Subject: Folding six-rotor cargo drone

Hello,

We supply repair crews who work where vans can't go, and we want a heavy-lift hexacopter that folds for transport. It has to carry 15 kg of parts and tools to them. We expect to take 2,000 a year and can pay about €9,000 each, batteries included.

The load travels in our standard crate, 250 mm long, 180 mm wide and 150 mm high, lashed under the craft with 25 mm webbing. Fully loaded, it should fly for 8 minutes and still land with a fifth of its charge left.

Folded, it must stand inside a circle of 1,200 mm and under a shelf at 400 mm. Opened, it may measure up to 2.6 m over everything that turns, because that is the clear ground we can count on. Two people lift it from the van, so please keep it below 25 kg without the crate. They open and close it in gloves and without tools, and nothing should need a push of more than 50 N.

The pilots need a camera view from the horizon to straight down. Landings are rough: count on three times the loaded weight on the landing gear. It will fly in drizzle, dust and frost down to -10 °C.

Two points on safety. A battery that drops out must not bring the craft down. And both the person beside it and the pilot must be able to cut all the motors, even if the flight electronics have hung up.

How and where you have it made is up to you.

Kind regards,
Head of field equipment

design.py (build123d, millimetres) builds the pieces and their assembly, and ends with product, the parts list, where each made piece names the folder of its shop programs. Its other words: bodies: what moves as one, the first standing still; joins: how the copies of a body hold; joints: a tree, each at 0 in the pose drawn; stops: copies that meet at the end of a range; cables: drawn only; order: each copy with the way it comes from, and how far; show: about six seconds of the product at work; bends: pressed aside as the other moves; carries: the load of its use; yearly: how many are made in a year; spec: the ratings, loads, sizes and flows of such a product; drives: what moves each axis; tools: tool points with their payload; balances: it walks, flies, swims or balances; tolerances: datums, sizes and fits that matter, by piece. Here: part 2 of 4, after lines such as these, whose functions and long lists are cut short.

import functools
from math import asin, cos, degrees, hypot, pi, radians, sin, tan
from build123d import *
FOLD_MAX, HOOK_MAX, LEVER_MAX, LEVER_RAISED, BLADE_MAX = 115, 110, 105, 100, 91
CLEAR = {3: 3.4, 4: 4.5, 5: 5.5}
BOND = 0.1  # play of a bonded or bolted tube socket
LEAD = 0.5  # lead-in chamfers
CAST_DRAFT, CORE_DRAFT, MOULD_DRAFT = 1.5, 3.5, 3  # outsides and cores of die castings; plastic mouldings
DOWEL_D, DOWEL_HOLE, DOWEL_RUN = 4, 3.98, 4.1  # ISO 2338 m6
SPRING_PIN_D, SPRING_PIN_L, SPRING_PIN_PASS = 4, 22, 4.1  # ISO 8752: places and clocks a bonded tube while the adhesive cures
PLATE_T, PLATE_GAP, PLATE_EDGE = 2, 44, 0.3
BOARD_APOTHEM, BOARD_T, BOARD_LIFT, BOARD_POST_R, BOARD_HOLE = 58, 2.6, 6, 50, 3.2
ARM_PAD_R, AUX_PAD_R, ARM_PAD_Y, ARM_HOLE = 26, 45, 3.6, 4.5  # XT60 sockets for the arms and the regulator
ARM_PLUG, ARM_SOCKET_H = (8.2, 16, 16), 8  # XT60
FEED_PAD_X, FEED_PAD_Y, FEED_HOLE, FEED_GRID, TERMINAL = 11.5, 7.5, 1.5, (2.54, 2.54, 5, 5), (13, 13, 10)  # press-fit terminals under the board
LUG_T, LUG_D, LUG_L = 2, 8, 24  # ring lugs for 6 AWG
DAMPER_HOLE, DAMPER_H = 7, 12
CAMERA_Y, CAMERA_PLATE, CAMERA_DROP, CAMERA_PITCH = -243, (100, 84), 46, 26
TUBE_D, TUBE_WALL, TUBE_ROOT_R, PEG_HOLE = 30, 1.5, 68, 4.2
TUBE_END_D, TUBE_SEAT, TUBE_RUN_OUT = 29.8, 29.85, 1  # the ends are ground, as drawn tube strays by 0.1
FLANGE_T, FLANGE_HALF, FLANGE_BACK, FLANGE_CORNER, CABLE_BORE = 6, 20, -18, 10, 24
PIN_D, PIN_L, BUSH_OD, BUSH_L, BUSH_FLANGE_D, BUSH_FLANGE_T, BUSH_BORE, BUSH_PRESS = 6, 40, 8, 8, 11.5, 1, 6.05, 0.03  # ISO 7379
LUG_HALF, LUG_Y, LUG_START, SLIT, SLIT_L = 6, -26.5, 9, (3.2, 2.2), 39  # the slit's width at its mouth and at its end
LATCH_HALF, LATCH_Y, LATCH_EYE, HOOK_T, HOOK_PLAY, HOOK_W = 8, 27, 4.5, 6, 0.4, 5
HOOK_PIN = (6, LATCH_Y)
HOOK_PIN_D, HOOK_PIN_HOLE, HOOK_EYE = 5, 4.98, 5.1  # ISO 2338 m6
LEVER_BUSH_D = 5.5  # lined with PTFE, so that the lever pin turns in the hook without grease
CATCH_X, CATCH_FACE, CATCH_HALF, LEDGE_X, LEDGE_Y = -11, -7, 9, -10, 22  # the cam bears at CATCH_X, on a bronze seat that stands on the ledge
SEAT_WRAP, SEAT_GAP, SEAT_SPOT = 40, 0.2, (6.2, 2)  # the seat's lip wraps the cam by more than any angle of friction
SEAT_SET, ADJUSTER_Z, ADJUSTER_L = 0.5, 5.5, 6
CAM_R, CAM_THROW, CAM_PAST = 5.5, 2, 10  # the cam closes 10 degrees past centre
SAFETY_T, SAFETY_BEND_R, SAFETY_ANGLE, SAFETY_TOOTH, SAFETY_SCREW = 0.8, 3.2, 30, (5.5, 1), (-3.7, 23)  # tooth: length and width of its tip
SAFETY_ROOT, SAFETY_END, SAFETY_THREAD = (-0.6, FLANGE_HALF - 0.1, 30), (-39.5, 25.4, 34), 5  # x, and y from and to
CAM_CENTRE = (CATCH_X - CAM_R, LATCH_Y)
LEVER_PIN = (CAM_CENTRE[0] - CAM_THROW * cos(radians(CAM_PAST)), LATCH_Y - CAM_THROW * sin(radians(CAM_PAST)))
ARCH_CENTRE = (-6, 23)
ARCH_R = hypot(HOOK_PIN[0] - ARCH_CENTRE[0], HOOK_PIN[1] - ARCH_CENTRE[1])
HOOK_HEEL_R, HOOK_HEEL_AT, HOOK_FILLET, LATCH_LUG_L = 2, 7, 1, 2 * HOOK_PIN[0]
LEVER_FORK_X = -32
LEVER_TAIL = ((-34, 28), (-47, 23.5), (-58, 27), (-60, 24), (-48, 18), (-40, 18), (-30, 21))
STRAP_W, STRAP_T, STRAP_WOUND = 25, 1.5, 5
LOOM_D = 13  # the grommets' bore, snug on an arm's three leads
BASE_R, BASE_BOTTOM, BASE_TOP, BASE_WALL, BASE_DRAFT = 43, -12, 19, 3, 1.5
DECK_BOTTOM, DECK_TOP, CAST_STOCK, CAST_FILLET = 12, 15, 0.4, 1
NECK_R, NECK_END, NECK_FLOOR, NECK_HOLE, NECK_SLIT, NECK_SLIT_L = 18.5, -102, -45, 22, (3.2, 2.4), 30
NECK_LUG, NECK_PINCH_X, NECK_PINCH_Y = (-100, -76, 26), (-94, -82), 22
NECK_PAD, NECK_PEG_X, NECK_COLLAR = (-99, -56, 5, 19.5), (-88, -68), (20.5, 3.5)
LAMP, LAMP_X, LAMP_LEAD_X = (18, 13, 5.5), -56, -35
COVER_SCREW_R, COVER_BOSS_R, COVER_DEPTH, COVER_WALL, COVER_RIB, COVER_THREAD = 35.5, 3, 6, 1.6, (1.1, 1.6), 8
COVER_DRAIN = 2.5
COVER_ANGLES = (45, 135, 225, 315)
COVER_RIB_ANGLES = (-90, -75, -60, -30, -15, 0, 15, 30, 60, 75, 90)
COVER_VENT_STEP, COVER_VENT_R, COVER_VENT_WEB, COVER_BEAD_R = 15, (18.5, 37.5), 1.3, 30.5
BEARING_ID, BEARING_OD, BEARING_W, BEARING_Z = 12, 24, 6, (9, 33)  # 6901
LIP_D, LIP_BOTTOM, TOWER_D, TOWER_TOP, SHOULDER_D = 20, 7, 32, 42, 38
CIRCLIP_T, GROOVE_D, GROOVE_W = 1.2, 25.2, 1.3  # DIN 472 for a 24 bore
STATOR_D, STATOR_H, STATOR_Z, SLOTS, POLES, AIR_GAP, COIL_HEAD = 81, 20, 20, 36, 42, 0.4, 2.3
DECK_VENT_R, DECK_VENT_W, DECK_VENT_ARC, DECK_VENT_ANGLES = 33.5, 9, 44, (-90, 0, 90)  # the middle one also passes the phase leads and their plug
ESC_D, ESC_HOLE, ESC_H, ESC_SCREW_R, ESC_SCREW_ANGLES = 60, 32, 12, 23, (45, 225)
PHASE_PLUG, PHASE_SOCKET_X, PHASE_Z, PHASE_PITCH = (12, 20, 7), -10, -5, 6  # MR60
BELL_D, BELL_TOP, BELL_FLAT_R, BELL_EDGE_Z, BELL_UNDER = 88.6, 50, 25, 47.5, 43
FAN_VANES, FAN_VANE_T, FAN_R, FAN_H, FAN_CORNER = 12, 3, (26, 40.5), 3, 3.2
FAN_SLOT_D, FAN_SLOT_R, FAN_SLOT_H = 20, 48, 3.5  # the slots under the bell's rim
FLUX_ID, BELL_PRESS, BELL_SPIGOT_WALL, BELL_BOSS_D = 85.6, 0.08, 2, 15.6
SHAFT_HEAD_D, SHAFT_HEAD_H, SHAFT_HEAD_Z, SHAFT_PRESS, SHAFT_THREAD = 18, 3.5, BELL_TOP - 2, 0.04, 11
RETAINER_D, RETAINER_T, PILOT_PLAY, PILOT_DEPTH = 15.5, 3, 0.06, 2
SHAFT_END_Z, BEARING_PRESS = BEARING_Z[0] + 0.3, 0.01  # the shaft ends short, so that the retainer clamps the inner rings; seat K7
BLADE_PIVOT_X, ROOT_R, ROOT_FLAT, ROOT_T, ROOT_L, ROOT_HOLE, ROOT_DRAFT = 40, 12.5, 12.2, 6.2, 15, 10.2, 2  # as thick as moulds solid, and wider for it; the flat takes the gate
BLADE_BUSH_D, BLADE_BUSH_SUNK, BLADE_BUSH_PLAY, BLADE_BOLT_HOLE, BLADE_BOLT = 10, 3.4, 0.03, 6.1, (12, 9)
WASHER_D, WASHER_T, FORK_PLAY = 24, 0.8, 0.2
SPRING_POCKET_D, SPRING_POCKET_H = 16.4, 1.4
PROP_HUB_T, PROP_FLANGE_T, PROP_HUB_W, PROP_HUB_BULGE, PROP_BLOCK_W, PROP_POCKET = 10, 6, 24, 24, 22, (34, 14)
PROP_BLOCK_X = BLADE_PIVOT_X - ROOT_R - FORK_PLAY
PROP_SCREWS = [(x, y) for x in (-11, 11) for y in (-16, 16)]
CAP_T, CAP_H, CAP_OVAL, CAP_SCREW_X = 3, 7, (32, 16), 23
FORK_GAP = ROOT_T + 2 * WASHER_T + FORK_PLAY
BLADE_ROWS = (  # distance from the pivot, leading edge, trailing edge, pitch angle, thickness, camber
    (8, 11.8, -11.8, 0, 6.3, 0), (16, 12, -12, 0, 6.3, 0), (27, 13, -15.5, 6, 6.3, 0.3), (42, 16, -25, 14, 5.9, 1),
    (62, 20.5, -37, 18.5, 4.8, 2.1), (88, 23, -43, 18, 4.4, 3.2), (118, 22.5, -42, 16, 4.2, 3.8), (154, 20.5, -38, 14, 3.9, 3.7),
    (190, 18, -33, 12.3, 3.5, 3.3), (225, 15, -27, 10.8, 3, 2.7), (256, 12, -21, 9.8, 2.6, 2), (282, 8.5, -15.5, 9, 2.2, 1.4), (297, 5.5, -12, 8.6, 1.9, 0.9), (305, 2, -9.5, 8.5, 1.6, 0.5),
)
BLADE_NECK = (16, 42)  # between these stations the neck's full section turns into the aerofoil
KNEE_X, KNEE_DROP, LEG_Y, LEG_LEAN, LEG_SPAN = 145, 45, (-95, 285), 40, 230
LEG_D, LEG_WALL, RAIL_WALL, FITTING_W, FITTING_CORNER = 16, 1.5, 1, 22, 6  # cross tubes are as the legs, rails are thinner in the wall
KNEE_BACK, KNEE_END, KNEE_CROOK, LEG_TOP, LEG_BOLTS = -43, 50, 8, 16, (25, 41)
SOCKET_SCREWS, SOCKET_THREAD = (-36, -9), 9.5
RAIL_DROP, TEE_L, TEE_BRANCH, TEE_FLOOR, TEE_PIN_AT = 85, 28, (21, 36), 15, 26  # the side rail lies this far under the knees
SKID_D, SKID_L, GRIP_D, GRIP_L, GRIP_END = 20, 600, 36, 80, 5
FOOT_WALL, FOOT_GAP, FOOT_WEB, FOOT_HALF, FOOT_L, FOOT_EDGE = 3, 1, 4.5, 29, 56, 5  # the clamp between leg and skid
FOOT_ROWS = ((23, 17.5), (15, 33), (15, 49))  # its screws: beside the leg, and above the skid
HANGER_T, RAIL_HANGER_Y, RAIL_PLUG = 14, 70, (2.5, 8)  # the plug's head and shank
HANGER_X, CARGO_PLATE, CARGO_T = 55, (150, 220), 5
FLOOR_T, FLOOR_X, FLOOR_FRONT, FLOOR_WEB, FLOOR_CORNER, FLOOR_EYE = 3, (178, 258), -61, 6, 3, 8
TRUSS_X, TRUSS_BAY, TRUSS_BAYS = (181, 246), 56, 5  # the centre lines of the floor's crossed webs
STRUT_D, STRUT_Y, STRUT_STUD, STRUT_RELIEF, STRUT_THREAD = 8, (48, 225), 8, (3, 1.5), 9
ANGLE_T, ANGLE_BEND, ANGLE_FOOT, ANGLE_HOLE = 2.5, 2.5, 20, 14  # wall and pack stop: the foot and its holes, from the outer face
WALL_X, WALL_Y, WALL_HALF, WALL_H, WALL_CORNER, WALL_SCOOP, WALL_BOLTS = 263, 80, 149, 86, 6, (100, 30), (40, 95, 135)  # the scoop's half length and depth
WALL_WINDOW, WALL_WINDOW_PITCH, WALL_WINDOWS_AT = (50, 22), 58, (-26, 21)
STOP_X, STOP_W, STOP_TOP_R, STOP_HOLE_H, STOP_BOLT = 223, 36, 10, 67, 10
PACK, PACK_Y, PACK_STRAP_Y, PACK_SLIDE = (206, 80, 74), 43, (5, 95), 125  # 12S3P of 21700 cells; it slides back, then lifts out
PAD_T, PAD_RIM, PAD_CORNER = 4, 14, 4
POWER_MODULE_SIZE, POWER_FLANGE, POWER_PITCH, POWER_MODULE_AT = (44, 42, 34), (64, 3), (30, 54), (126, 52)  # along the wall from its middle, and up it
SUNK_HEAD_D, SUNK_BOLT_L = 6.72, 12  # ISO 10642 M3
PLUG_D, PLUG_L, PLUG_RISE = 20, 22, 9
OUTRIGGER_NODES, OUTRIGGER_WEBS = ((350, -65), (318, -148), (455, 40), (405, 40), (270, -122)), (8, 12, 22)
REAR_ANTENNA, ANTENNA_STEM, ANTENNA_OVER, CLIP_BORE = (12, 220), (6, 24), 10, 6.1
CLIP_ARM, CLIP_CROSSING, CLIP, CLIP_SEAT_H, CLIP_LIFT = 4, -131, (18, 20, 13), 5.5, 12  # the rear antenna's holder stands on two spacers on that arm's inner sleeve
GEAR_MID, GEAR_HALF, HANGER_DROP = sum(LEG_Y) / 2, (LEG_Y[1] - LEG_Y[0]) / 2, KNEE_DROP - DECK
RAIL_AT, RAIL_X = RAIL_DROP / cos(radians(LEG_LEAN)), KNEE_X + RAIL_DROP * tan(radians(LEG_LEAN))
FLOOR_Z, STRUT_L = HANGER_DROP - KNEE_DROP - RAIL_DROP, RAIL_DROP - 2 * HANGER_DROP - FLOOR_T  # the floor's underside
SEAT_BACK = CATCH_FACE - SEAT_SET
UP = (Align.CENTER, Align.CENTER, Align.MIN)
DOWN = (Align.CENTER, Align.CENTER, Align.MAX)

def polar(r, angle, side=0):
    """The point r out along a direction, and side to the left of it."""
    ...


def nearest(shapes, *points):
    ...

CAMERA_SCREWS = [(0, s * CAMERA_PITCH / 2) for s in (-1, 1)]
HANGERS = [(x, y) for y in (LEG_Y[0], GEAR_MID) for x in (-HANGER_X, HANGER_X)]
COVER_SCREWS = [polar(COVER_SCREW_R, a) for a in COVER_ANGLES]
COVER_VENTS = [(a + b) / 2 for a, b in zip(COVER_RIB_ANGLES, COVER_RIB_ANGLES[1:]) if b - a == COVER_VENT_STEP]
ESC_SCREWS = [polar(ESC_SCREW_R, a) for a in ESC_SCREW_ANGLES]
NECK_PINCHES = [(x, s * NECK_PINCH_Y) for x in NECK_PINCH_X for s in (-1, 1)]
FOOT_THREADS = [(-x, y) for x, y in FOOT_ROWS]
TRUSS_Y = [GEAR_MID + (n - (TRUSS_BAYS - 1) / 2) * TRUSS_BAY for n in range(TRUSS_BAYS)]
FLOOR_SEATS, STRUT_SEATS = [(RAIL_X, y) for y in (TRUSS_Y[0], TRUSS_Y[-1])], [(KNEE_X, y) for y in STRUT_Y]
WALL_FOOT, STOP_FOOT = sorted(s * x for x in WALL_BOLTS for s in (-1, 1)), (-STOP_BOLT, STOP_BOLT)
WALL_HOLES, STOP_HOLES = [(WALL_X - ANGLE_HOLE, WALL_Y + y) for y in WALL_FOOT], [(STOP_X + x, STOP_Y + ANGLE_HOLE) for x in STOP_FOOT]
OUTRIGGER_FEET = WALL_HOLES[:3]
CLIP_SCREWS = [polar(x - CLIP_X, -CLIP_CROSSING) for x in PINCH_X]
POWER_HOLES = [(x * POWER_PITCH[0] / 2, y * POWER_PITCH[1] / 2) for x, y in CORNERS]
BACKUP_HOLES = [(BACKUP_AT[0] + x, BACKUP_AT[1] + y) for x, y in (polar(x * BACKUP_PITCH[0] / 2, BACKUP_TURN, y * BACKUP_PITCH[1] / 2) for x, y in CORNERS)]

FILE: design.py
def make_hinge_bush():
    """Its flange is the hinge's thrust washer"""
    with BuildPart() as bush:
        Cylinder(BUSH_FLANGE_D / 2, BUSH_FLANGE_T, align=UP)
        Cylinder((BUSH_OD + BUSH_PRESS) / 2, BUSH_L, align=DOWN)
        chamfer(bush.edges().sort_by(Axis.Z)[0], 0.3)
        Hole(BUSH_BORE / 2)
    return bush.part


def make_latch_hook():
    """The arched link, drawn where it lies when shut; its heel ends the opening swing."""
    heel_angle = HOOK_MAX - degrees(asin((LATCH_Y - FLANGE_HALF - HOOK_HEEL_R) / HOOK_HEEL_AT))
    with BuildPart() as hook:
        with BuildSketch() as side:
            with Locations(ARCH_CENTRE):
                Circle(ARCH_R + HOOK_W / 2)
                Circle(ARCH_R - HOOK_W / 2, mode=Mode.SUBTRACT)
            with Locations((0, LATCH_Y)):
                Rectangle(60, 30, align=(Align.CENTER, Align.MAX), mode=Mode.SUBTRACT)
            SlotCenterPoint(Vector(HOOK_PIN) + Vector(polar(HOOK_HEEL_AT / 2, heel_angle)), HOOK_PIN, 2 * HOOK_HEEL_R)
            with Locations(HOOK_PIN, LEVER_PIN):
                Circle(LATCH_EYE)
            fillet([v for v in side.vertices() if min((Vector(v) - Vector(eye)).length for eye in (HOOK_PIN, LEVER_PIN)) < LATCH_EYE + 1 and v.Y > LATCH_Y + 1], HOOK_FILLET)
            for eye, d in ((HOOK_PIN, HOOK_EYE), (LEVER_PIN, LEVER_BUSH_D)):
                with Locations(eye):
                    Circle(d / 2, mode=Mode.SUBTRACT)
        extrude(amount=HOOK_T / 2, both=True)
    return hook.part


def make_cam_seat():
    """The bronze saddle that the lever's cam bears on. A bonded PTFE film, 0.03 thick, lets it run dry: 40 N shuts the lever, against 95 N on bare bronze"""
    lip = Vector(CAM_CENTRE) + Vector(polar(CAM_R, SEAT_WRAP))
    with BuildPart() as seat:
        with BuildSketch():
            Polygon((CATCH_X, LEDGE_Y), (SEAT_BACK, LEDGE_Y), (SEAT_BACK, 2 * LATCH_Y), (lip.X, 2 * LATCH_Y), (lip.X, LATCH_Y), (CATCH_X, LATCH_Y), align=None)
            with Locations(CAM_CENTRE):
                Circle(CAM_R, mode=Mode.SUBTRACT)
            with Locations(ARCH_CENTRE):
                Circle(ARCH_R - HOOK_W / 2 - SEAT_GAP, mode=Mode.INTERSECT)
        extrude(amount=LATCH_HALF, both=True)
        with Locations(Plane.ZY.shift_origin((0, LATCH_Y, 0)).offset(-lip.X)):
            CounterBoreHole(CLEAR[3] / 2, SEAT_SPOT[0] / 2, CATCH_X + SEAT_SPOT[1] - lip.X)
    return seat.part


def safety_leaf():
    """The flat part of the safety catch; its root is clocked by the side of the flange."""
    (root, root_in, root_out), (end, end_in, end_out) = SAFETY_ROOT, SAFETY_END
    with BuildSketch() as leaf:
        Polygon((root, root_in), (root, root_out), (end, end_out), (end, end_in), (CATCH_FACE, root_in), align=None)
        fillet(leaf.vertices().group_by(Axis.X)[-1], 1)
        with Locations(SAFETY_SCREW):
            Circle(CLEAR[3] / 2, mode=Mode.SUBTRACT)
    return leaf.sketch


def safety_tooth(x):
    """Corners of the tooth in the flat, from its root at x: square toward the shut lever, a ramp on the other side."""
    (_, inner, outer), (length, tip) = SAFETY_END, SAFETY_TOOTH
    return [(x, inner), (x, outer), (x - length, inner + tip), (x - length, inner)]


def make_safety_catch():
    """A leaf under the lever. The closing lever rides over its tooth, which springs up 2 behind it; a finger presses it down with 9 N to open"""
    leaf, (end, inner, outer) = safety_leaf(), SAFETY_END
    centre = Pos(end, 0, SAFETY_T + SAFETY_BEND_R)
    with BuildPart() as catch:
        with BuildSketch():
            add(leaf)
        extrude(amount=SAFETY_T)
        revolve(catch.faces().sort_by(Axis.X)[0], Axis(centre.position, (0, 1, 0)), SAFETY_ANGLE)
        with BuildSketch(Plane(centre * Rot(0, SAFETY_ANGLE, 0) * Pos(0, 0, -SAFETY_T - SAFETY_BEND_R))):
            Polygon(*safety_tooth(0), align=None)
        extrude(amount=SAFETY_T)
    return catch.part


def make_latch_lever():
    """The forked cam lever, drawn where it lies when shut."""
    with BuildPart() as lever:
        with BuildSketch() as side:
            Polygon(Vector(CAM_CENTRE) + Vector(polar(CAM_R, 105)), *LEVER_TAIL, Vector(CAM_CENTRE) + Vector(polar(CAM_R, 272)), CAM_CENTRE, align=None)
            fillet(nearest(side.vertices(), *LEVER_TAIL[2:4]), 1.2)
            fillet(nearest(side.vertices(), *LEVER_TAIL[:2], *LEVER_TAIL[4:]), 8)
            with Locations(CAM_CENTRE):
                Circle(CAM_R)
            with Locations(LEVER_PIN):
                Circle(DOWEL_HOLE / 2, mode=Mode.SUBTRACT)
        extrude(amount=LATCH_HALF, both=True)
        with Locations((LEVER_FORK_X, LATCH_Y)):
            Box(30, 30, HOOK_T + HOOK_PLAY, align=(Align.MIN, Align.CENTER, Align.CENTER), mode=Mode.SUBTRACT)
    return lever.part


# ================================================================ pod: the rotor axis is z, the tube comes from -x at z = 0
def pod_casting():
    """The pod base as it leaves the die, parted at the tube's centre plane."""
    lean, core = tan(radians(BASE_DRAFT)), tan(radians(2))
    inner, tower, bore = BASE_R - BASE_WALL, TOWER_D / 2 + CAST_STOCK, BEARING_OD / 2 - CAST_STOCK
    with BuildPart() as neck:
        with BuildSketch(Plane.YZ.offset(NECK_END)):
            Circle(NECK_R)
        extrude(amount=-NECK_END - BASE_R / 2)
        with BuildSketch():
            r, wide = NECK_COLLAR
            Polygon((NECK_END, 0), (NECK_END + wide + 1, 0), (NECK_END + wide + 1, NECK_R - 0.5), (NECK_END + wide, r), (NECK_END, r), align=None)
        revolve(axis=Axis.X)
        with BuildSketch():
            with Locations(((NECK_LUG[0] + NECK_LUG[1]) / 2, 0)):
                RectangleRounded(NECK_LUG[1] - NECK_LUG[0], 2 * NECK_LUG[2], 3)
        extrude(amount=LUG_HALF, both=True, taper=2)
        with BuildSketch(Plane.XY.offset(NECK_PAD[3] - 3)):
            with Locations(((NECK_PAD[0] + NECK_PAD[1]) / 2, 0)):
                SlotOverall(NECK_PAD[1] - NECK_PAD[0], 2 * NECK_PAD[2])
        extrude(amount=3, taper=3)
        Cylinder(inner + 1, 4 * NECK_R, mode=Mode.SUBTRACT)
        with Locations((0, 0, BASE_BOTTOM)):
            Cone(BASE_R + 1, BASE_R + 0.3, 10, align=DOWN, mode=Mode.SUBTRACT)
    with BuildPart() as casting:
        with BuildSketch(Plane.XZ) as section:
            roots = [(inner - 0.4, DECK_TOP), (SHOULDER_D / 2 + 0.3, DECK_TOP), (14.3, DECK_BOTTOM), (inner - (DECK_BOTTOM - BASE_BOTTOM) * core, DECK_BOTTOM)]
            Polygon((inner, BASE_BOTTOM), (BASE_R + BASE_BOTTOM * lean, BASE_BOTTOM), (BASE_R, 0), (BASE_R - BASE_TOP * lean, BASE_TOP), (inner - 0.2, BASE_TOP), *roots[:2],
                    (SHOULDER_D / 2, STATOR_Z + CAST_STOCK), (tower + 0.4, STATOR_Z + CAST_STOCK), (tower, TOWER_TOP + CAST_STOCK), (bore, TOWER_TOP + CAST_STOCK),
                    (bore - 0.7, BEARING_Z[0] + CAST_STOCK), (LIP_D / 2 + 0.1, BEARING_Z[0] + CAST_STOCK), (LIP_D / 2, LIP_BOTTOM), (14, LIP_BOTTOM), *roots[2:], align=None)
            fillet(nearest(section.vertices(), *roots), CAST_FILLET)
        revolve(axis=Axis.Z)
        add(neck.part)
        for angle in COVER_ANGLES:
            with BuildSketch(Plane((0, 0, BASE_BOTTOM), x_dir=polar(1, angle))):
                with Locations((COVER_SCREW_R, 0)):
                    Circle(COVER_BOSS_R)
                    Rectangle(inner + 1 - COVER_SCREW_R, 2 * COVER_BOSS_R, align=(Align.MIN, Align.CENTER))
            extrude(amount=DECK_BOTTOM - BASE_BOTTOM + 1, taper=-1)
        add(pod_slide_core(), mode=Mode.SUBTRACT)
    return casting.part


def pod_slide_core():
    """What the die's slide leaves hollow in the neck: the tube's seat with its stock, the cable way and the slit."""
    r, floor = TUBE_SEAT / 2 - CAST_STOCK, NECK_FLOOR - CAST_STOCK
    with BuildPart() as core:
        with BuildSketch():
            Polygon((NECK_END, 0), (floor + 9, 0), (floor + 9, NECK_HOLE / 2 - 0.4), (floor, NECK_HOLE / 2), (floor, r - 1), (NECK_END, r), align=None)
        revolve(axis=Axis.X)
        with BuildSketch(Plane.XZ):
            (mouth, tip), end = NECK_SLIT, NECK_END + NECK_SLIT_L
            Polygon((NECK_END, -mouth / 2), (end, -tip / 2), (end, tip / 2), (NECK_END, mouth / 2), align=None)
        extrude(amount=NECK_LUG[2] + 4, both=True)
    return core.part


def make_pod_base():
    """Controller housing, bearing tower and slit tube clamp in one die casting."""
    casting = pod_casting()
    with BuildPart() as base:
        add(casting)
        with BuildSketch(Plane.XZ):  # stator seat, bearing bore and circlip groove
            r, groove = (BEARING_OD - BEARING_PRESS) / 2, BEARING_Z[1] + BEARING_W
            Polygon((0, BEARING_Z[0]), (r, BEARING_Z[0]), (r, groove), (GROOVE_D / 2, groove), (GROOVE_D / 2, groove + GROOVE_W), (r, groove + GROOVE_W), (r, TOWER_TOP - LEAD), (r + LEAD, TOWER_TOP),
                    (TOWER_D / 2 - LEAD, TOWER_TOP), (TOWER_D / 2, TOWER_TOP - LEAD), (TOWER_D / 2, STATOR_Z), (SHOULDER_D / 2 + 2, STATOR_Z), (SHOULDER_D / 2 + 2, TOWER_TOP + 2), (0, TOWER_TOP + 2), align=None)
        revolve(axis=Axis.Z, mode=Mode.SUBTRACT)
        with BuildSketch():  # tube seat
            r = TUBE_SEAT / 2
            Polygon((NECK_END, 0), (NECK_FLOOR, 0), (NECK_FLOOR, r), (NECK_END + LEAD, r), (NECK_END, r + LEAD), align=None)
        revolve(axis=Axis.X, mode=Mode.SUBTRACT)
        with Locations(NECK_PINCHES):
            Cylinder(3 / 2, 2 * LUG_HALF, align=DOWN, mode=Mode.SUBTRACT)
            Cylinder(CLEAR[3] / 2, 2 * LUG_HALF, align=UP, mode=Mode.SUBTRACT)
        with Locations([(x, 0) for x in NECK_PEG_X]):
            Cylinder(4 / 2, 2 * NECK_R, align=UP, mode=Mode.SUBTRACT)
        with BuildSketch(Plane.XY.offset(DECK_BOTTOM - 0.5)):  # air ways up to the windings
            for angle in DECK_VENT_ANGLES:
                SlotArc(Edge.make_circle(DECK_VENT_R, start_angle=angle - DECK_VENT_ARC / 2, end_angle=angle + DECK_VENT_ARC / 2), DECK_VENT_W)
        extrude(amount=DECK_TOP - DECK_BOTTOM + 1, dir=(0, 0, 1), mode=Mode.SUBTRACT)
        with Locations(ESC_SCREWS):
            Hole(3 / 2)
        with Locations([(x, y, BASE_BOTTOM) for x, y in COVER_SCREWS]):
            Cylinder(3 / 2, COVER_THREAD, align=UP, mode=Mode.SUBTRACT)
    return base.part


def pod_cover_body():
    """The cover's outside as a solid, its rim in z = 0."""
    r = BASE_R - 0.5
    with BuildPart() as body:
        with BuildSketch(Plane.XZ) as section:
            Polygon((0, 0), (0, -COVER_DEPTH), (r - 1, -COVER_DEPTH), (r, 0), align=None)
            fillet(nearest(section.vertices(), (r - 1, -COVER_DEPTH)), 1.5 * COVER_WALL)
        revolve(axis=Axis.Z)
        with BuildSketch(Plane.YX.offset(COVER_DEPTH)):
            Circle(15)
        extrude(amount=COVER_RIB[1], taper=20)
        for angle in COVER_RIB_ANGLES:
            with BuildSketch(Plane((0, 0, -COVER_DEPTH), x_dir=polar(1, angle), z_dir=(0, 0, -1))):
                with Locations((25.5, 0)):
                    Rectangle(26, COVER_RIB[0])
            extrude(amount=COVER_RIB[1] - 0.2, taper=3)
        with BuildSketch(Plane.XZ):  # the bead round the closed half
            with Locations((COVER_BEAD_R, -COVER_DEPTH)):
                Trapezoid(COVER_RIB[0], 0.8, 80, rotation=180, align=(Align.CENTER, Align.MIN))
        add(Rot(0, 0, 90) * revolve(axis=Axis.Z, revolution_arc=180, mode=Mode.PRIVATE))
    return body.part


def pod_cover_room():
    r = BASE_R - 0.5 - COVER_WALL
    with BuildPart() as room:
        with BuildSketch(Plane.XZ) as section:
            floor = COVER_WALL - COVER_DEPTH
            Polygon((0, 0), (0, -COVER_DEPTH), (13, -COVER_DEPTH), (13.6, floor), (r - 0.7, floor), (r, 0), align=None)
            fillet(nearest(section.vertices(), (r - 0.7, floor)), COVER_WALL / 2)
        revolve(axis=Axis.Z)
        with Locations(COVER_SCREWS):
            Cone(3.2, 3, COVER_DEPTH, align=DOWN, mode=Mode.SUBTRACT)
    return room.part


def make_pod_cover():
    """A ribbed dish under the controller's room; the cooling air comes in between its ribs, 700 mm2."""
    body, room = pod_cover_body(), pod_cover_room()
    with BuildPart() as cover:
        add(body)
        add(room, mode=Mode.SUBTRACT)
        with Locations(COVER_SCREWS):
            Cone(CLEAR[3] / 2, CLEAR[3] / 2 + 0.1, COVER_DEPTH, align=DOWN, mode=Mode.SUBTRACT)
        for angle in COVER_VENTS:
            with BuildSketch(Plane((0, 0, COVER_WALL - COVER_DEPTH), x_dir=polar(1, angle), z_dir=(0, 0, -1))) as vent:
                near, far = ((r, r * tan(radians(COVER_VENT_STEP / 2)) - COVER_VENT_WEB) for r in COVER_VENT_R)
                Polygon((near[0], -near[1]), (far[0], -far[1]), far, near, align=None)
                fillet(vent.vertices(), 0.8)
            extrude(amount=COVER_WALL + 0.1, taper=3, mode=Mode.SUBTRACT)
        with Locations((0, 0), (LAMP_LEAD_X, 0)):
            Hole(COVER_DRAIN / 2)
    return cover.part


BELL_SPIGOT_Z = STATOR_Z + STATOR_H
BELL_BOSS_Z = BEARING_Z[1] + BEARING_W


def make_bell():
    """The vanes under its crown are a centrifugal fan: they draw air past the controller and through the windings, and throw it out of 460 mm2 of slots under the rim.
    Some 2.5 l/s in hover bring the winding's rise at 90 W from 85 K to about 40."""
    with BuildPart() as bell:
        with BuildSketch(Plane.XZ):
            bore, spigot, seat = (BEARING_ID - SHAFT_PRESS) / 2, (FLUX_ID + BELL_PRESS) / 2, SHAFT_HEAD_D / 2 + 0.1
            Polygon((bore, BELL_BOSS_Z), (BELL_BOSS_D / 2, BELL_BOSS_Z), (BELL_BOSS_D / 2, BELL_UNDER), (spigot - BELL_SPIGOT_WALL, BELL_UNDER), (spigot - BELL_SPIGOT_WALL, BELL_SPIGOT_Z),
                    (spigot - 0.3, BELL_SPIGOT_Z), (spigot, BELL_SPIGOT_Z + 0.3), (spigot, BELL_UNDER), (BELL_D / 2, BELL_UNDER), (BELL_D / 2, BELL_EDGE_Z - LEAD), (BELL_D / 2 - LEAD, BELL_EDGE_Z),
                    (BELL_FLAT_R, BELL_TOP), (seat, BELL_TOP), (seat, SHAFT_HEAD_Z), (bore + LEAD, SHAFT_HEAD_Z), (bore, SHAFT_HEAD_Z - LEAD), align=None)
        revolve(axis=Axis.Z)
        with Locations(PROP_SCREWS):
            Hole(4 / 2, 2 * BELL_TOP)
        with BuildSketch(Plane.XY.offset(BELL_UNDER)) as fan:
            Circle(FAN_R[1])
            Circle(FAN_R[0], mode=Mode.SUBTRACT)
            with PolarLocations(FAN_R[0], FAN_VANES, 180 / FAN_VANES):
                Rectangle(BELL_D / 2, FAN_VANE_T, mode=Mode.SUBTRACT)
            fillet(fan.vertices(), FAN_CORNER)
        extrude(amount=FAN_H, mode=Mode.SUBTRACT)
        with BuildSketch(Plane.XY.offset(BELL_UNDER + FAN_H)):
            with PolarLocations(FAN_SLOT_R, FAN_VANES):
                Circle(FAN_SLOT_D / 2)
        extrude(amount=-FAN_SLOT_H, mode=Mode.SUBTRACT)
    return bell.part


def make_flux_ring():
    """The steel skirt of the bell, which closes the magnets' field."""
    with BuildPart() as ring:
        with BuildSketch(Plane.XY.offset(STATOR_Z)):
            Circle(BELL_D / 2)
            Circle(FLUX_ID / 2, mode=Mode.SUBTRACT)
        extrude(amount=BELL_UNDER - STATOR_Z)
        chamfer(ring.edges().group_by(Axis.Z)[-1].sort_by(SortBy.RADIUS)[0], 0.3)
    return ring.part


def make_motor_shaft():
    """Its head holds the bell down and centres the blade hub"""
    with BuildPart() as shaft:
        with Locations((0, 0, SHAFT_HEAD_Z)):
            Cylinder(SHAFT_HEAD_D / 2, SHAFT_HEAD_H, align=UP)
            Cylinder(BEARING_ID / 2, SHAFT_HEAD_Z - SHAFT_END_Z, align=DOWN)
        rims = shaft.edges().filter_by(GeomType.CIRCLE).sort_by(Axis.Z)
        chamfer([rims[0], rims[-1]], LEAD)
        with Locations((0, 0, SHAFT_END_Z)):
            Cylinder(5 / 2, SHAFT_THREAD, align=UP, mode=Mode.SUBTRACT)
    return shaft.part


def ring(outer, inner, height):
    with BuildPart() as part:
        with BuildSketch():
            Circle(outer / 2)
            Circle(inner / 2, mode=Mode.SUBTRACT)
        extrude(amount=height)
    return part.part


SPACER_D, SHAFT_SPACER_BORE, SPACER_L = BEARING_OD - 0.1, BEARING_ID + 0.1, BEARING_Z[1] - BEARING_Z[0] - BEARING_W


def make_bearing_spacer():
    """Between the outer rings"""
    return ring(SPACER_D, LIP_D, SPACER_L)


def make_shaft_spacer():
    """Between the inner rings, so that the retainer's pull passes by the balls"""
    return ring(RETAINER_D, SHAFT_SPACER_BORE, SPACER_L)


def make_shaft_retainer():
    """Clamps the inner rings and the bell under the shaft's head, and carries the thrust"""
    return ring(RETAINER_D, CLEAR[5], RETAINER_T)


# ================================================================ propeller
def make_blade_hub():
    """Lower half of the blade fork; the ends of its block stop the folding blades."""
    with BuildPart() as hub:
        with BuildSketch() as outline:
            SlotCenterToCenter(2 * BLADE_PIVOT_X, PROP_HUB_W)
            Circle(PROP_HUB_BULGE)
            fillet([v for v in outline.vertices() if abs(abs(v.Y) - PROP_HUB_W / 2) < 0.01 and abs(v.X) < PROP_HUB_BULGE], 10)
        extrude(amount=PROP_FLANGE_T)
        with BuildSketch():
            SlotCenterToCenter(2 * BLADE_PIVOT_X, PROP_HUB_W)
        extrude(amount=PROP_HUB_T)
        with BuildSketch(Plane.XY.offset(PROP_HUB_T)):
            Rectangle(2 * PROP_BLOCK_X, PROP_BLOCK_W)
        extrude(amount=FORK_GAP)
        with BuildSketch(Plane.XY.offset(PROP_FLANGE_T)):
            SlotOverall(*PROP_POCKET)
        extrude(amount=PROP_HUB_T + FORK_GAP, mode=Mode.SUBTRACT)
        Cylinder((SHAFT_HEAD_D + PILOT_PLAY) / 2, PILOT_DEPTH, align=UP, mode=Mode.SUBTRACT)
        with Locations(PROP_SCREWS):
            Hole(CLEAR[4] / 2)
        with GridLocations(2 * CAP_SCREW_X, 0, 2, 1):
            Hole(4 / 2)
        with Locations([(s * BLADE_PIVOT_X, 0, PROP_HUB_T) for s in (-1, 1)]):
            CounterBoreHole(5 / 2, (BLADE_BUSH_D + BLADE_BUSH_PLAY) / 2, BLADE_BUSH_SUNK)
            Hole(SPRING_POCKET_D / 2, SPRING_POCKET_H)
    return hub.part


def make_hub_cap():
    with BuildPart() as cap:
        with BuildSketch() as outline:
            SlotCenterToCenter(2 * BLADE_PIVOT_X, PROP_HUB_W)
            Ellipse(*CAP_OVAL)
            fillet([v for v in outline.vertices() if abs(abs(v.Y) - PROP_HUB_W / 2) < 0.01 and abs(v.X) < CAP_OVAL[0]], 10)
        extrude(amount=CAP_T)
        with BuildSketch():
            Ellipse(*CAP_OVAL)
        extrude(amount=CAP_H)
        with GridLocations(2 * CAP_SCREW_X, 0, 2, 1):
            Hole(CLEAR[4] / 2)
        with GridLocations(2 * BLADE_PIVOT_X, 0, 2, 1):
            Hole(BLADE_BOLT_HOLE / 2)
    return cap.part


def make_blade_bush():
    """The blade turns on it. Seated in the hub, it takes the blade's 1.8 kN in shear, and the bolt clamps cap, bush and hub solid"""
    with BuildPart() as bush:
        Cylinder(BLADE_BUSH_D / 2, FORK_GAP + BLADE_BUSH_SUNK, align=UP)
        chamfer(bush.edges().filter_by(GeomType.CIRCLE), 0.3)
        Hole(BUSH_BORE / 2)
    return bush.part


def make_blade_washer():
    """A friction face above or below a blade; the spring in the hub presses on the lower one"""
    return ring(WASHER_D, BLADE_BUSH_D + 0.3, WASHER_T)


def blade_point(row, turn, hand, skin=1):
    """A point of a blade section; turn runs from the leading edge over the back. skin = 0 gives the camber line."""
    x, lead, trail, pitch, thick, camber = row
    y = (lead + trail) / 2 + (lead - trail) / 2 * cos(turn)
    neck = min(1, max(0, (BLADE_NECK[1] - x) / (BLADE_NECK[1] - BLADE_NECK[0])))
    fullness = 1 + 0.35 * (1 - neck) * cos(turn) + 0.5 * neck * cos(turn) ** 2
    return Vector(x, hand * y, y * tan(radians(pitch)) + camber * sin(turn) ** 2 + skin * 0.475 * thick * sin(turn) * fullness)


def blade(hand):
    """Solid from eye to tip, and paired by mass to 0.1 g: the neck carries 21 MPa in hover and 38 at 4200 rpm."""
    with BuildPart() as part:
        with BuildSketch():
            Circle(ROOT_R)
            Rectangle(ROOT_L, 2 * ROOT_R, align=(Align.MIN, Align.CENTER))
            with Locations((-ROOT_FLAT, 0)):
                Rectangle(ROOT_R, ROOT_R, align=(Align.MAX, Align.CENTER), mode=Mode.SUBTRACT)
        extrude(amount=ROOT_T / 2, both=True, taper=ROOT_DRAFT)
        sections = []
        for row in BLADE_ROWS:
            points = [blade_point(row, pi / 2 + k * pi / 8, hand) for k in range(16)]
            sections.append(Face(Wire([Edge.make_spline(points, periodic=True, parameters=list(range(17)))])))
        loft(sections)
        Hole(ROOT_HOLE / 2, ROOT_T)
    return part.part


def make_ccw_blade():
    return blade(1)


def make_cw_blade():
    original = blade(1)
    with BuildPart() as part:
        add(original)
        mirror(about=Plane.XZ, mode=Mode.REPLACE)
    return part.part


# ================================================================ landing gear
LEAN = Rot(0, -LEG_LEAN, 0)  # its z runs up the leg, its x outward
GEAR_SEAT = LEG_D + BOND


def knee(top, corner):
    """Takes a leg and a cross tube; the upper rail passes through it."""
    half = FITTING_W / 2
    along = lambda n, s: polar(n, LEG_LEAN, -s)
    crook, shin = along(-half, half * tan(radians(45 - LEG_LEAN / 2))), (half, half * tan(radians(LEG_LEAN / 2)))
    with BuildPart() as fitting:
        with BuildSketch(Plane.XZ) as side:
            Polygon((KNEE_BACK, top), (KNEE_BACK, -half), crook, along(-half, KNEE_END), along(half, KNEE_END), shin, (half, top), align=None)
            fillet(nearest(side.vertices(), crook), KNEE_CROOK)
            fillet(nearest(side.vertices(), (half, top)), corner)
            fillet(nearest(side.vertices(), shin), KNEE_CROOK)
        extrude(amount=half, both=True)
        with Locations(Plane.ZY.offset(-KNEE_BACK)):
            CounterSinkHole(GEAR_SEAT / 2, GEAR_SEAT / 2 + LEAD, -KNEE_BACK - TEE_FLOOR, 90)
        with Locations(LEAN * Pos(0, 0, -KNEE_END) * Rot(180, 0, 0)):
            CounterSinkHole(GEAR_SEAT / 2, GEAR_SEAT / 2 + LEAD, KNEE_END - LEG_TOP, 90)
        with Locations(Plane.XZ.offset(half), Plane.ZX.offset(half)):
            CounterSinkHole(GEAR_SEAT / 2, GEAR_SEAT / 2 + LEAD, None, 90)
        with Locations([LEAN * Pos(0, 0, -s) * Rot(0, 90, 0) for s in LEG_BOLTS]):
            Cylinder(PEG_HOLE / 2, FITTING_W, mode=Mode.SUBTRACT)
        with Locations(Plane.XY, Plane.XZ.shift_origin((-TEE_PIN_AT, 0, 0))):
            Hole(SPRING_PIN_D / 2)
    return fitting.part


def make_leg_socket():
    """The front knee, screwed under the lower plate"""
    body = knee(HANGER_DROP, FITTING_CORNER)
    with BuildPart() as socket:
        add(body)
        with Locations([(x, 0, HANGER_DROP) for x in SOCKET_SCREWS]):
            Hole(4 / 2, SOCKET_THREAD)
    return socket.part


def make_rear_knee():
    return knee(FITTING_W / 2, FITTING_CORNER / 2)


def make_rail_tee():
    """A sleeve along z, bolted across x, with a bonded and pinned socket toward +y"""
    branch, reach = TEE_BRANCH
    with BuildPart() as tee:
        with BuildSketch() as section:
            Rectangle(FITTING_W, FITTING_W)
            fillet(section.vertices().group_by(Axis.Y)[0], FITTING_CORNER)
        extrude(amount=TEE_L / 2, both=True)
        with BuildSketch(Plane.ZX):
            Circle(branch / 2)
        extrude(amount=reach)
        with Locations(Plane.ZX.offset(reach)):
            CounterSinkHole(GEAR_SEAT / 2, GEAR_SEAT / 2 + LEAD, reach - TEE_FLOOR, 90)
        with Locations((0, 0, TEE_L / 2)):
            CounterSinkHole(GEAR_SEAT / 2, GEAR_SEAT / 2 + LEAD, None, 90)
        with Locations(Plane.YZ):
            Hole(PEG_HOLE / 2)
        with Locations((0, TEE_PIN_AT)):
            Hole(SPRING_PIN_D / 2)
    return tee.part

def make_skid_clamp():
    """One of the two like shells round a leg, along y, and the skid that it stands on, along x. Three screws from each side draw them shut."""
    face = Plane.XY.offset(FOOT_GAP / 2)
    (low_x, low_y), (waist_x, waist_y), (_, top_y) = FOOT_ROWS
    side = [(low_x + FOOT_EDGE, 0), (low_x + FOOT_EDGE, low_y + FOOT_EDGE), (waist_x + FOOT_EDGE, waist_y), (waist_x + FOOT_EDGE, top_y + FOOT_EDGE)]
    with BuildPart() as shell:
        with BuildSketch(face) as web:
            Polygon(*side, *[(-x, y) for x, y in side[::-1]], align=None)
            fillet([v for v in web.vertices() if v.Y > 0], FOOT_EDGE)
        extrude(amount=FOOT_WEB, taper=CORE_DRAFT)
        for wall, mode in ((FOOT_WALL, Mode.ADD), (0, Mode.SUBTRACT)):
            with Locations(Plane.YZ):
                Cylinder(SKID_D / 2 + wall, 2 * FOOT_HALF, mode=mode)
            with Locations(Plane.ZX):
                Cylinder(LEG_D / 2 + wall, FOOT_L, align=UP, rotation=(0, 0, 180), mode=mode)
        with BuildSketch(face):
            Rectangle(2 * FOOT_HALF, 2 * FOOT_L)
        extrude(amount=SKID_D, taper=CORE_DRAFT, mode=Mode.INTERSECT)
        with Locations([(x, y, FOOT_GAP / 2) for x, y in FOOT_ROWS]):
            Cone(CLEAR[3] / 2 + 0.3, CLEAR[3] / 2, FOOT_WEB, align=UP, mode=Mode.SUBTRACT)
        with Locations(FOOT_THREADS):
            Hole(3 / 2)
    return shell.part


def make_plate_hanger():
    """Bonded and pinned on a tube, it carries a plate or a strut"""
    with BuildPart() as hanger:
        with BuildSketch(Plane.YZ):
            Circle(FITTING_W / 2)
            Rectangle(FITTING_W, HANGER_DROP, align=(Align.CENTER, Align.MAX))
        extrude(amount=HANGER_T / 2, both=True)
        with Locations(Plane.YZ.offset(HANGER_T / 2), Plane.ZY.offset(HANGER_T / 2)):
            CounterSinkHole(GEAR_SEAT / 2, GEAR_SEAT / 2 + LEAD, None, 90)
        with Locations(Plane.XZ):
            Hole(SPRING_PIN_D / 2)
        Cylinder(4 / 2, HANGER_DROP, align=DOWN, mode=Mode.SUBTRACT)
    return hanger.part


def make_cargo_plate():
    """Slotted for 25 mm lashing straps"""
    with BuildPart() as plate:
        with BuildSketch():
            RectangleRounded(*CARGO_PLATE, 12)
            with Locations(HANGERS):
                Circle(CLEAR[4] / 2, mode=Mode.SUBTRACT)
            with GridLocations(2 * HANGER_X, 55, 2, 3):
                SlotCenterToCenter(STRAP_W, 6, rotation=90, mode=Mode.SUBTRACT)
            with GridLocations(0, 80, 1, 2):
                RectangleRounded(64, 56, 10, mode=Mode.SUBTRACT)
        extrude(amount=CARGO_T)
    return plate.part


# ================================================================ battery cradles and antenna seat
def make_cradle_floor():
    """A ladder of crossed webs, with a stringer on its inner side for the struts. It is turned over for the left cradle."""
    (inner, outer), half, web = TRUSS_X, TRUSS_BAY / 2, FLOOR_WEB / 2
    root, end, rungs = (inner, STRUT_Y[0] - STRAP_W), TRUSS_Y[-1] + half, [y + half for y in TRUSS_Y[2:4]]
    cells = [[(RAIL_X, y), *pair] for y in TRUSS_Y for square in [[(outer, y - half), (outer, y + half), (inner, y + half), (inner, y - half)]] for pair in zip(square, square[1:] + square[:1])]
    ties = [(STRUT_SEATS[0], root), *(((KNEE_X, y), (inner, y)) for y in rungs), (STRUT_SEATS[1], (inner, end))]
    cells += [[*a, *b[::-1]] for a, b in zip(ties, ties[1:])]
    with BuildPart() as floor:
        with BuildSketch():
            Polygon((inner, FLOOR_FRONT + web), (FLOOR_X[1] - web, FLOOR_FRONT + web), (FLOOR_X[1] - web, end), (inner, end), *STRUT_SEATS[::-1], root, align=None)
            offset(amount=web)
        extrude(amount=FLOOR_T)
        for cell in cells:
            with BuildSketch() as opening:
                Polygon(*cell, align=None)
                offset(amount=-web, kind=Kind.INTERSECTION)
                fillet(opening.vertices(), FLOOR_CORNER)
        extrude(amount=FLOOR_T, mode=Mode.SUBTRACT)
        with Locations(FLOOR_SEATS + STRUT_SEATS):
            Cylinder(FLOOR_EYE, FLOOR_T, align=UP)
            Hole(CLEAR[4] / 2)
        with Locations(WALL_HOLES + STOP_HOLES):
            Hole(CLEAR[3] / 2)
    return floor.part


def make_cradle_strut():
    """Hangs the floor's inner edge from the upper rail."""
    with BuildPart() as strut:
        Cylinder(STRUT_D / 2, STRUT_L, align=DOWN)
        Cylinder(STRUT_RELIEF[0] / 2, STRUT_RELIEF[1], align=UP)
        with Locations((0, 0, STRUT_RELIEF[1])):
            Cylinder(4 / 2, STRUT_STUD - STRUT_RELIEF[1], align=UP)
        chamfer([strut.edges().filter_by(GeomType.CIRCLE).sort_by(Axis.Z)[end] for end in (0, -1)], LEAD)
        with Locations(Plane.YX.offset(STRUT_L)):
            Hole(4 / 2, STRUT_THREAD)
    return strut.part


def sheet_angle(face, half, holes):
    """An upright face in the xy plane, with a foot bent toward +z that is bolted under the floor."""
    with BuildPart() as angle:
        with BuildSketch():
            add(face)
        extrude(amount=ANGLE_T)
        with BuildSketch(Plane.YZ):
            with Locations((ANGLE_BEND, ANGLE_T + ANGLE_BEND)):
                Circle(ANGLE_BEND + ANGLE_T)
                Circle(ANGLE_BEND, mode=Mode.SUBTRACT)
                Rectangle(ANGLE_FOOT, ANGLE_FOOT, align=Align.MAX, mode=Mode.INTERSECT)
            with Locations((0, ANGLE_FOOT)):
                Rectangle(ANGLE_T, ANGLE_FOOT - ANGLE_T - ANGLE_BEND, align=Align.MAX)
        extrude(amount=half, both=True)
        with Locations([Plane.XZ.shift_origin((x, 0, ANGLE_HOLE)) for x in holes]):
            Hole(CLEAR[3] / 2)
    return angle.part


def wall_face():
    reach, depth = WALL_SCOOP
    r = (reach**2 + depth**2) / (2 * depth)
    with BuildSketch() as face:
        with Locations((0, ANGLE_BEND)):
            Rectangle(2 * WALL_HALF, WALL_H - ANGLE_BEND, align=(Align.CENTER, Align.MIN))
        with Locations((0, WALL_H - depth + r)):
            Circle(r, mode=Mode.SUBTRACT)
        fillet(face.vertices().group_by(Axis.Y)[-1], WALL_CORNER)
        with Locations(WALL_WINDOWS_AT):
            with GridLocations(WALL_WINDOW_PITCH, 0, 4, 1):
                RectangleRounded(*WALL_WINDOW, WALL_CORNER, mode=Mode.SUBTRACT)
    return face.sketch


def make_cradle_wall():
    """The outer wall, scooped for a hand to grip the pack; one end carries the power module, whose bolts lie flush toward the pack."""
    angle = sheet_angle(wall_face(), WALL_HALF, WALL_FOOT)
    with BuildPart() as wall:
        add(angle)
        with Locations((*POWER_MODULE_AT, ANGLE_T)):
            with Locations(POWER_HOLES):
                CounterSinkHole(CLEAR[3] / 2, SUNK_HEAD_D / 2, counter_sink_angle=90)
    return wall.part


def stop_face():
    with BuildSketch() as face:
        side = [(STOP_W / 2, ANGLE_BEND), (STOP_W / 2, ANGLE_FOOT), (STOP_TOP_R, STOP_HOLE_H)]
        Polygon(*side, *[(-x, y) for x, y in side[::-1]], align=None)
        with Locations((0, STOP_HOLE_H)):
            Circle(STOP_TOP_R)
            Circle(CLEAR[4] / 2, mode=Mode.SUBTRACT)
    return face.sketch


def make_pack_stop():
    """Shuts a cradle's front end; the left one carries the front antenna"""
    return sheet_angle(stop_face(), STOP_W / 2, STOP_FOOT)


def make_outrigger():
    """A flat truss beside the right cradle; it holds the backup receiver clear of the frame and the packs."""
    (front, middle, rear), (node, tip, far, post, elbow) = OUTRIGGER_FEET, OUTRIGGER_NODES
    between = lambda a, b: (Vector(a) + Vector(b)) / 2
    members = ([(front, elbow), (elbow, between(node, tip)), (middle, between(node, post)), (node, post), (far, BACKUP_HOLES[0])],
               [(front, middle), (front, node), (node, BACKUP_HOLES[0]), (rear, far), *zip(BACKUP_HOLES, BACKUP_HOLES[1:] + BACKUP_HOLES[:1])], [(node, tip)])
    with BuildPart() as truss:
        with BuildSketch():
            for width, pairs in zip(OUTRIGGER_WEBS, members):
                for a, b in pairs:
                    SlotCenterPoint(between(a, b), a, width)
            with Locations(OUTRIGGER_FEET + BACKUP_HOLES):
                Circle(CLEAR[3] / 2, mode=Mode.SUBTRACT)
        extrude(amount=FLOOR_T)
    return truss.part


def make_battery_pad():
    """Cushions the pack and covers the bolt heads"""
    with BuildPart() as pad:
        with BuildSketch():
            RectangleRounded(*PACK[:2], PAD_CORNER)
            RectangleRounded(PACK[0] - 2 * PAD_RIM, PACK[1] - 2 * PAD_RIM, PAD_CORNER, mode=Mode.SUBTRACT)
        extrude(amount=PAD_T)
    return pad.part


def make_arm_clip():
    """Holds the rear antenna's stem, along x, by a set screw."""
    with BuildPart() as block:
        with BuildSketch():
            RectangleRounded(*CLIP[:2], FLOOR_CORNER)
        extrude(amount=CLIP[2])
        with Locations(CLIP_SCREWS):
            Hole(CLEAR[3] / 2)
        with Locations(Plane.YZ.shift_origin((0, 0, CLIP_SEAT_H))):
            Hole(CLIP_BORE / 2)
        with Locations((0, 0, CLIP_SEAT_H)):
            Cylinder(3 / 2, CLIP[2], align=UP, mode=Mode.SUBTRACT)
    return block.part


# ================================================================ bought parts
HEADS = {"ISO4762": {3: (5.5, 3, 2.5), 4: (7, 4, 3)}, "ISO7380": {3: (5.7, 1.65, 2), 4: (7.6, 2.2, 2.5), 5: (9.5, 2.75, 3), 6: (10.5, 3.3, 4)}}
NUTS = {3: (5.5, 2.4, 4), 4: (7, 3.2, 5), 5: (8, 4.7, 6.2)}


@functools.cache
def screw(name):
    kind, size = name.split()
    d, length = map(int, size[1:].split("x"))
    across, high, key = HEADS[kind][d]
    with BuildPart() as part:
        with BuildSketch(Plane.XZ):
            with BuildLine():
                Polyline((0, high), (0, -length), (d / 2 - 0.3, -length), (d / 2, 0.3 - length), (d / 2, 0), (across / 2, 0), (across / 2, high * (0.15 if kind == "ISO7380" else 0.9)))
                if kind == "ISO7380":
                    RadiusArc((across / 2, high * 0.15), (0.65 * key, high), -0.6 * across)
                    Line((0.65 * key, high), (0, high))
                else:
                    Polyline((across / 2, high * 0.9), (across / 2 - 0.1 * high, high), (0, high))
            make_face()
        revolve(axis=Axis.Z)
        with BuildSketch(Plane.XY.offset(high)):
            RegularPolygon(key / 2, 6, major_radius=False)
        extrude(amount=-0.55 * high, mode=Mode.SUBTRACT)
    return part.part


@functools.cache
def lock_nut(d):
    flats, body, high = NUTS[d]
    with BuildPart() as nut:
        with BuildSketch():
            RegularPolygon(flats / 2, 6, major_radius=False)
        extrude(amount=body)
        Cylinder(0.46 * flats, high, align=UP)
        Hole(d / 2)
    return nut.part


def dowel(length, d=DOWEL_D):
    with BuildPart() as pin:
        Cylinder(d / 2, length, align=UP)
        chamfer(pin.edges().filter_by(GeomType.CIRCLE), 0.4)
    return pin.part


def spring_pin():
    """Drawn as it sits, without its slit"""
    with BuildPart() as pin:
        Cylinder(SPRING_PIN_D / 2 + 0.02, SPRING_PIN_L)
        chamfer(pin.edges().filter_by(GeomType.CIRCLE), 0.4)
        Hole(1.2)
    return pin.part


def sunk_bolt():
    with BuildPart() as part:
        with BuildSketch(Plane.XZ):
            Polygon((0, 0), (0, -SUNK_BOLT_L), (1.2, -SUNK_BOLT_L), (3 / 2, 0.3 - SUNK_BOLT_L), (3 / 2, (3 - SUNK_HEAD_D) / 2), (SUNK_HEAD_D / 2, 0), align=None)
        revolve(axis=Axis.Z)
        with BuildSketch():
            RegularPolygon(2 / 2, 6, major_radius=False)
        extrude(amount=-1.1, mode=Mode.SUBTRACT)
    return part.part


def rail_plug():
    """Shuts an upper rail's end and covers its edge; drawn unsqueezed"""
    with BuildPart() as plug:
        Cylinder(LEG_D / 2 + 1, RAIL_PLUG[0], align=UP)
        fillet(plug.edges().sort_by(Axis.Z)[-1], RAIL_PLUG[0] / 2)
        Cylinder(LEG_D / 2 - RAIL_WALL + 0.2, RAIL_PLUG[1], align=DOWN)
    return plug.part


def set_screw():
    with BuildPart() as part:
        Cylinder(3 / 2, ADJUSTER_L, align=DOWN)
        chamfer(part.edges().sort_by(Axis.Z)[0], 0.35)
        with BuildSketch():
            RegularPolygon(1.5 / 2, 6, major_radius=False)
        extrude(amount=-2.3, mode=Mode.SUBTRACT)
    return part.part


def shoulder_screw(shoulder, thread, head):
    """6 mm ground shoulder, M5 thread."""
    with BuildPart() as part:
        Cylinder(5, head, align=UP)
        chamfer(part.edges().sort_by(Axis.Z)[-1], LEAD)
        Cylinder(PIN_D / 2 - 0.01, shoulder, align=DOWN)
        Cylinder(5 / 2, shoulder + thread, align=DOWN)
        with BuildSketch(Plane.XY.offset(head)):
            RegularPolygon(1.5, 6, major_radius=False)
        extrude(amount=-2, mode=Mode.SUBTRACT)
    return part.part


def cable_bush(hole):
    """Keeps leads off a hole's edge; drawn unsqueezed"""
    with BuildPart() as bush:
        Cylinder(hole / 2 + 0.2, 8, align=UP)
        Cylinder(hole / 2 + 1.5, 2, align=DOWN)
        Hole(LOOM_D / 2)
    return bush.part


def lipped_grommet(hole, wall):
    """Its groove takes the plate between two lips"""
    with BuildPart() as part:
        Cylinder(hole / 2, wall, align=UP)
        with Locations((0, 0, -1), (0, 0, wall + 1)):
            Cylinder(hole / 2 + 1.5, 2)
        Hole(LOOM_D / 2)
    return part.part


def circlip():
    with BuildPart() as clip:
        with BuildSketch():
            Circle(GROOVE_D / 2)
            with Locations((0.4, 0)):
                Circle(LIP_D / 2 + 0.3, mode=Mode.SUBTRACT)
            Rectangle(GROOVE_D, 5, align=(Align.MIN, Align.CENTER), mode=Mode.SUBTRACT)
        extrude(amount=CIRCLIP_T)
    return clip.part


def stator():
    """A wound 36-slot stack on its carrier, a ring with six round holes."""
    yoke, coil = 26, (12.5, 4.2)
    with BuildPart() as part:
        with BuildSketch():
            Circle(yoke)
            with PolarLocations(yoke - 1, SLOTS):
                Rectangle(STATOR_D / 2 - yoke, 2, align=(Align.MIN, Align.CENTER))
            with PolarLocations(STATOR_D / 2 - 0.1, SLOTS):
                Rectangle(1.2, 5.4, align=(Align.MAX, Align.CENTER))
            Circle((TOWER_D + 0.04) / 2, mode=Mode.SUBTRACT)
            with PolarLocations(21, 6):
                Circle(2.5, mode=Mode.SUBTRACT)
        extrude(amount=STATOR_H)
        with Locations((0, 0, STATOR_H / 2)):
            with PolarLocations(yoke + 0.3 + coil[0] / 2, SLOTS):
                Box(*coil, STATOR_H + 2 * COIL_HEAD)
    return part.part


def magnet_set():
    """42 arc magnets in their spacing cage."""
    with BuildPart() as part:
        with BuildSketch():
            Circle(FLUX_ID / 2 - 0.03)
            Circle(STATOR_D / 2 + AIR_GAP, mode=Mode.SUBTRACT)
            with PolarLocations(STATOR_D / 2 + AIR_GAP, POLES):
                Rectangle(2.4, 1, mode=Mode.SUBTRACT)
        extrude(amount=STATOR_H)
    return part.part


def keyed(width, height):
    """A plug's section, with two corners of one end cut off, so that it goes in one way only."""
    with BuildSketch() as section:
        Rectangle(width, height)
        chamfer(section.vertices().group_by(Axis.X)[0], height / 3)
    return section.sketch


def speed_controller():
    """A potted board in an aluminium case that stands in the cooling air; its capacitors and the motor's socket hang below."""
    (_, wide, high), mouth = PHASE_PLUG, Plane.YZ.shift_origin((0, 0, PHASE_Z - ESC_H)).offset(PHASE_SOCKET_X)
    pocket = keyed(wide - 2, high - 2)
    with BuildPart() as part:
        Cylinder(ESC_D / 2, ESC_H, align=DOWN)
        chamfer(part.edges().filter_by(GeomType.CIRCLE), 1.2)
        Hole(ESC_HOLE / 2)
        with Locations(ESC_SCREWS):
            Hole(CLEAR[3] / 2)
        with Locations([(0, y, -ESC_H - 3) for y in (-22, 22)]):
            Cylinder(5, 22, rotation=(0, 90, 0))
        with Locations(mouth):
            Box(wide + 2, -2 * PHASE_Z, 16, align=DOWN)
        with BuildSketch(mouth):
            add(pocket)
        extrude(amount=-7, mode=Mode.SUBTRACT)
    return part.part


def phase_plug():
    """On the stator's three leads; its shoulder lies in z = 0."""
    length, wide, high = PHASE_PLUG
    body, nose = keyed(wide, high), keyed(wide - 2, high - 2)
    with BuildPart() as part:
        for section, amount in ((body, length), (nose, -7)):
            with BuildSketch():
                add(section)
            extrude(amount=amount)
    return part.part


def pod_lamp():
    """The clear lamp under the neck."""
    with BuildPart() as part:
        with Locations((LAMP_X, 0, -NECK_R - LAMP[2])):
            Box(LAMP[0], LAMP[1], 2 * LAMP[2], align=UP)
        fillet(part.edges().filter_by(Axis.Z) + part.edges().group_by(Axis.Z)[0], 3)
        Cylinder(NECK_R + 0.03, -2 * NECK_END, rotation=(0, 90, 0), mode=Mode.SUBTRACT)
    return part.part


def board_socket():
    """The live half, with its contacts sunk; x runs across its poles."""
    high, wide, _ = ARM_PLUG
    body, nose = keyed(wide, high), keyed(wide - 2, high - 2)
    with BuildPart() as part:
        for section, amount in ((body, ARM_SOCKET_H), (nose, 2 * ARM_SOCKET_H)):
            with BuildSketch():
                add(section)
            extrude(amount=amount)
        with GridLocations(2 * ARM_PAD_Y, 0, 2, 1):
            Cylinder(ARM_HOLE / 2 - 0.1, BOARD_T + 1, align=DOWN)
            with Locations((0, 0, ARM_SOCKET_H)):
                Cylinder(3.5 / 2, ARM_SOCKET_H, align=UP, mode=Mode.SUBTRACT)
    return part.part


def board_plug():
    """An arm's plug passes through neck, tubes and hinge with its leads; the grommets are slit."""
    high, wide, length = ARM_PLUG
    body, pocket = keyed(wide, high), keyed(wide - 2, high - 2)
    with BuildPart() as part:
        for section, amount, mode in ((body, length, Mode.ADD), (pocket, ARM_SOCKET_H, Mode.SUBTRACT)):
            with BuildSketch():
                add(section)
            extrude(amount=amount, mode=mode)
        with Locations([(s * ARM_PAD_Y, 0, ARM_SOCKET_H) for s in (-1, 1)]):
            Cylinder(3.5 / 2, ARM_SOCKET_H - 1, align=DOWN)
    return part.part


def feed_terminal():
    """Its square pins, 1.6 across corners, cut into the plated holes; drawn round"""
    with BuildPart() as part:
        Box(*TERMINAL, align=DOWN)
        with GridLocations(*FEED_GRID):
            Cylinder(FEED_HOLE / 2 + 0.02, BOARD_T + 1, align=UP)
        with Locations((0, 0, -TERMINAL[2])):
            Cylinder(6 / 2, TERMINAL[2] - 1, align=UP, mode=Mode.SUBTRACT)
    return part.part


def ring_lug():
    with BuildPart() as part:
        with BuildSketch():
            Circle(6)
            Rectangle(12, LUG_L / 2, align=(Align.CENTER, Align.MAX))
            Circle(6.4 / 2, mode=Mode.SUBTRACT)
        extrude(amount=-LUG_T)
        with BuildSketch(Plane.XZ.offset(LUG_L)):
            with Locations((0, -LUG_D / 2)):
                Circle(LUG_D / 2 - 0.1)
        extrude(amount=-LUG_L / 2 - 1)
    return part.part


def damper():
    """A rubber ball with a neck and a lip at each end."""
    with BuildPart() as part:
        with BuildSketch(Plane.XZ):
            with BuildLine():
                neck, lip = DAMPER_HOLE / 2, 4.5
                Polyline((lip, 0), (neck, 0), (neck, -PLATE_T), (lip, -PLATE_T), (neck, -PLATE_T - 1.5), (2, -PLATE_T - 1.5), (2, DAMPER_H / 2))
                RadiusArc((lip, 0), (7, DAMPER_H / 2), -8.5)
                mirror(about=Plane.XZ.offset(-DAMPER_H / 2))
            make_face()
        revolve(axis=Axis.Z)
    return part.part


def cased(size, screws, sockets=()):
    """An electronic unit in its case, with M3 holes underneath and keyed sockets in its walls."""
    with BuildPart() as part:
        Box(*size, align=UP)
        fillet(part.edges().filter_by(Axis.Z), 3)
        chamfer(part.edges().group_by(Axis.Z)[-1], 1)
        with Locations(screws):
            Cylinder(3 / 2, 7, align=UP, mode=Mode.SUBTRACT)
        if sockets:
            with Locations(list(sockets)):
                Box(6, 6, 4, mode=Mode.SUBTRACT)
    return part.part


def satellite_receiver():
    with BuildPart() as part:
        Cylinder(12, 4, align=UP)
        Cylinder(5, 36, align=UP)
        with Locations((0, 0, 35)):
            Cylinder(25, 14, align=UP)
        fillet(part.edges().sort_by(Axis.Z)[-1], 6)
        Cylinder(4 / 2, 9, align=UP, mode=Mode.SUBTRACT)
    return part.part


def camera_yoke():
    with BuildPart() as part:
        Cylinder(20, 14, align=DOWN)
        with BuildSketch(Plane.YZ.offset(22.5)):
            SlotCenterPoint((0, -CAMERA_DROP / 2 - 7), (0, -CAMERA_DROP), 24)
        extrude(amount=9)
        with Locations((14, 0, -8)):
            Box(26, 20, 10)
        with Locations((20, 0, -CAMERA_DROP)):
            Cylinder(4, 14, rotation=(0, 90, 0))
        with Locations(CAMERA_SCREWS):
            Cylinder(3 / 2, 7, align=DOWN, mode=Mode.SUBTRACT)
    return part.part


def camera_head():
    with BuildPart() as part:
        Box(44, 42, 40)
        fillet(part.edges(), 12)
        with Locations(Plane.XZ):
            Cylinder(12, 26, align=UP)
        with Locations(Plane.XZ.offset(26)):
            Hole(9, 1.5)
        with Locations(Plane.YZ.offset(22)):
            Hole(4.02, 9.2)
    return part.part


def push_button():
    with BuildPart() as part:
        for d, low, high in ((8, -12, 0), (12, 0, 2), (7, 2, 4.5)):
            with Locations((0, 0, low)):
                Cylinder(d / 2, high - low, align=UP)
        with Locations((-2.5, 0, -12), (2.5, 0, -12)):
            Box(0.6, 2, 5, align=DOWN)
    return part.part


def button_nut():
    with BuildPart() as nut:
        with BuildSketch():
            RegularPolygon(13 / 2, 6, major_radius=False)
            Circle(8 / 2, mode=Mode.SUBTRACT)
        extrude(amount=4)
    return nut.part


def battery_pack():
    with BuildPart() as pack:
        Box(*PACK, align=UP)
        fillet(pack.edges(), 4)
    return pack.part


PLUG_MOUTH = Plane.YZ.shift_origin((0, -PLUG_RISE, POWER_MODULE_SIZE[2] / 2)).offset(POWER_MODULE_SIZE[0] / 2)
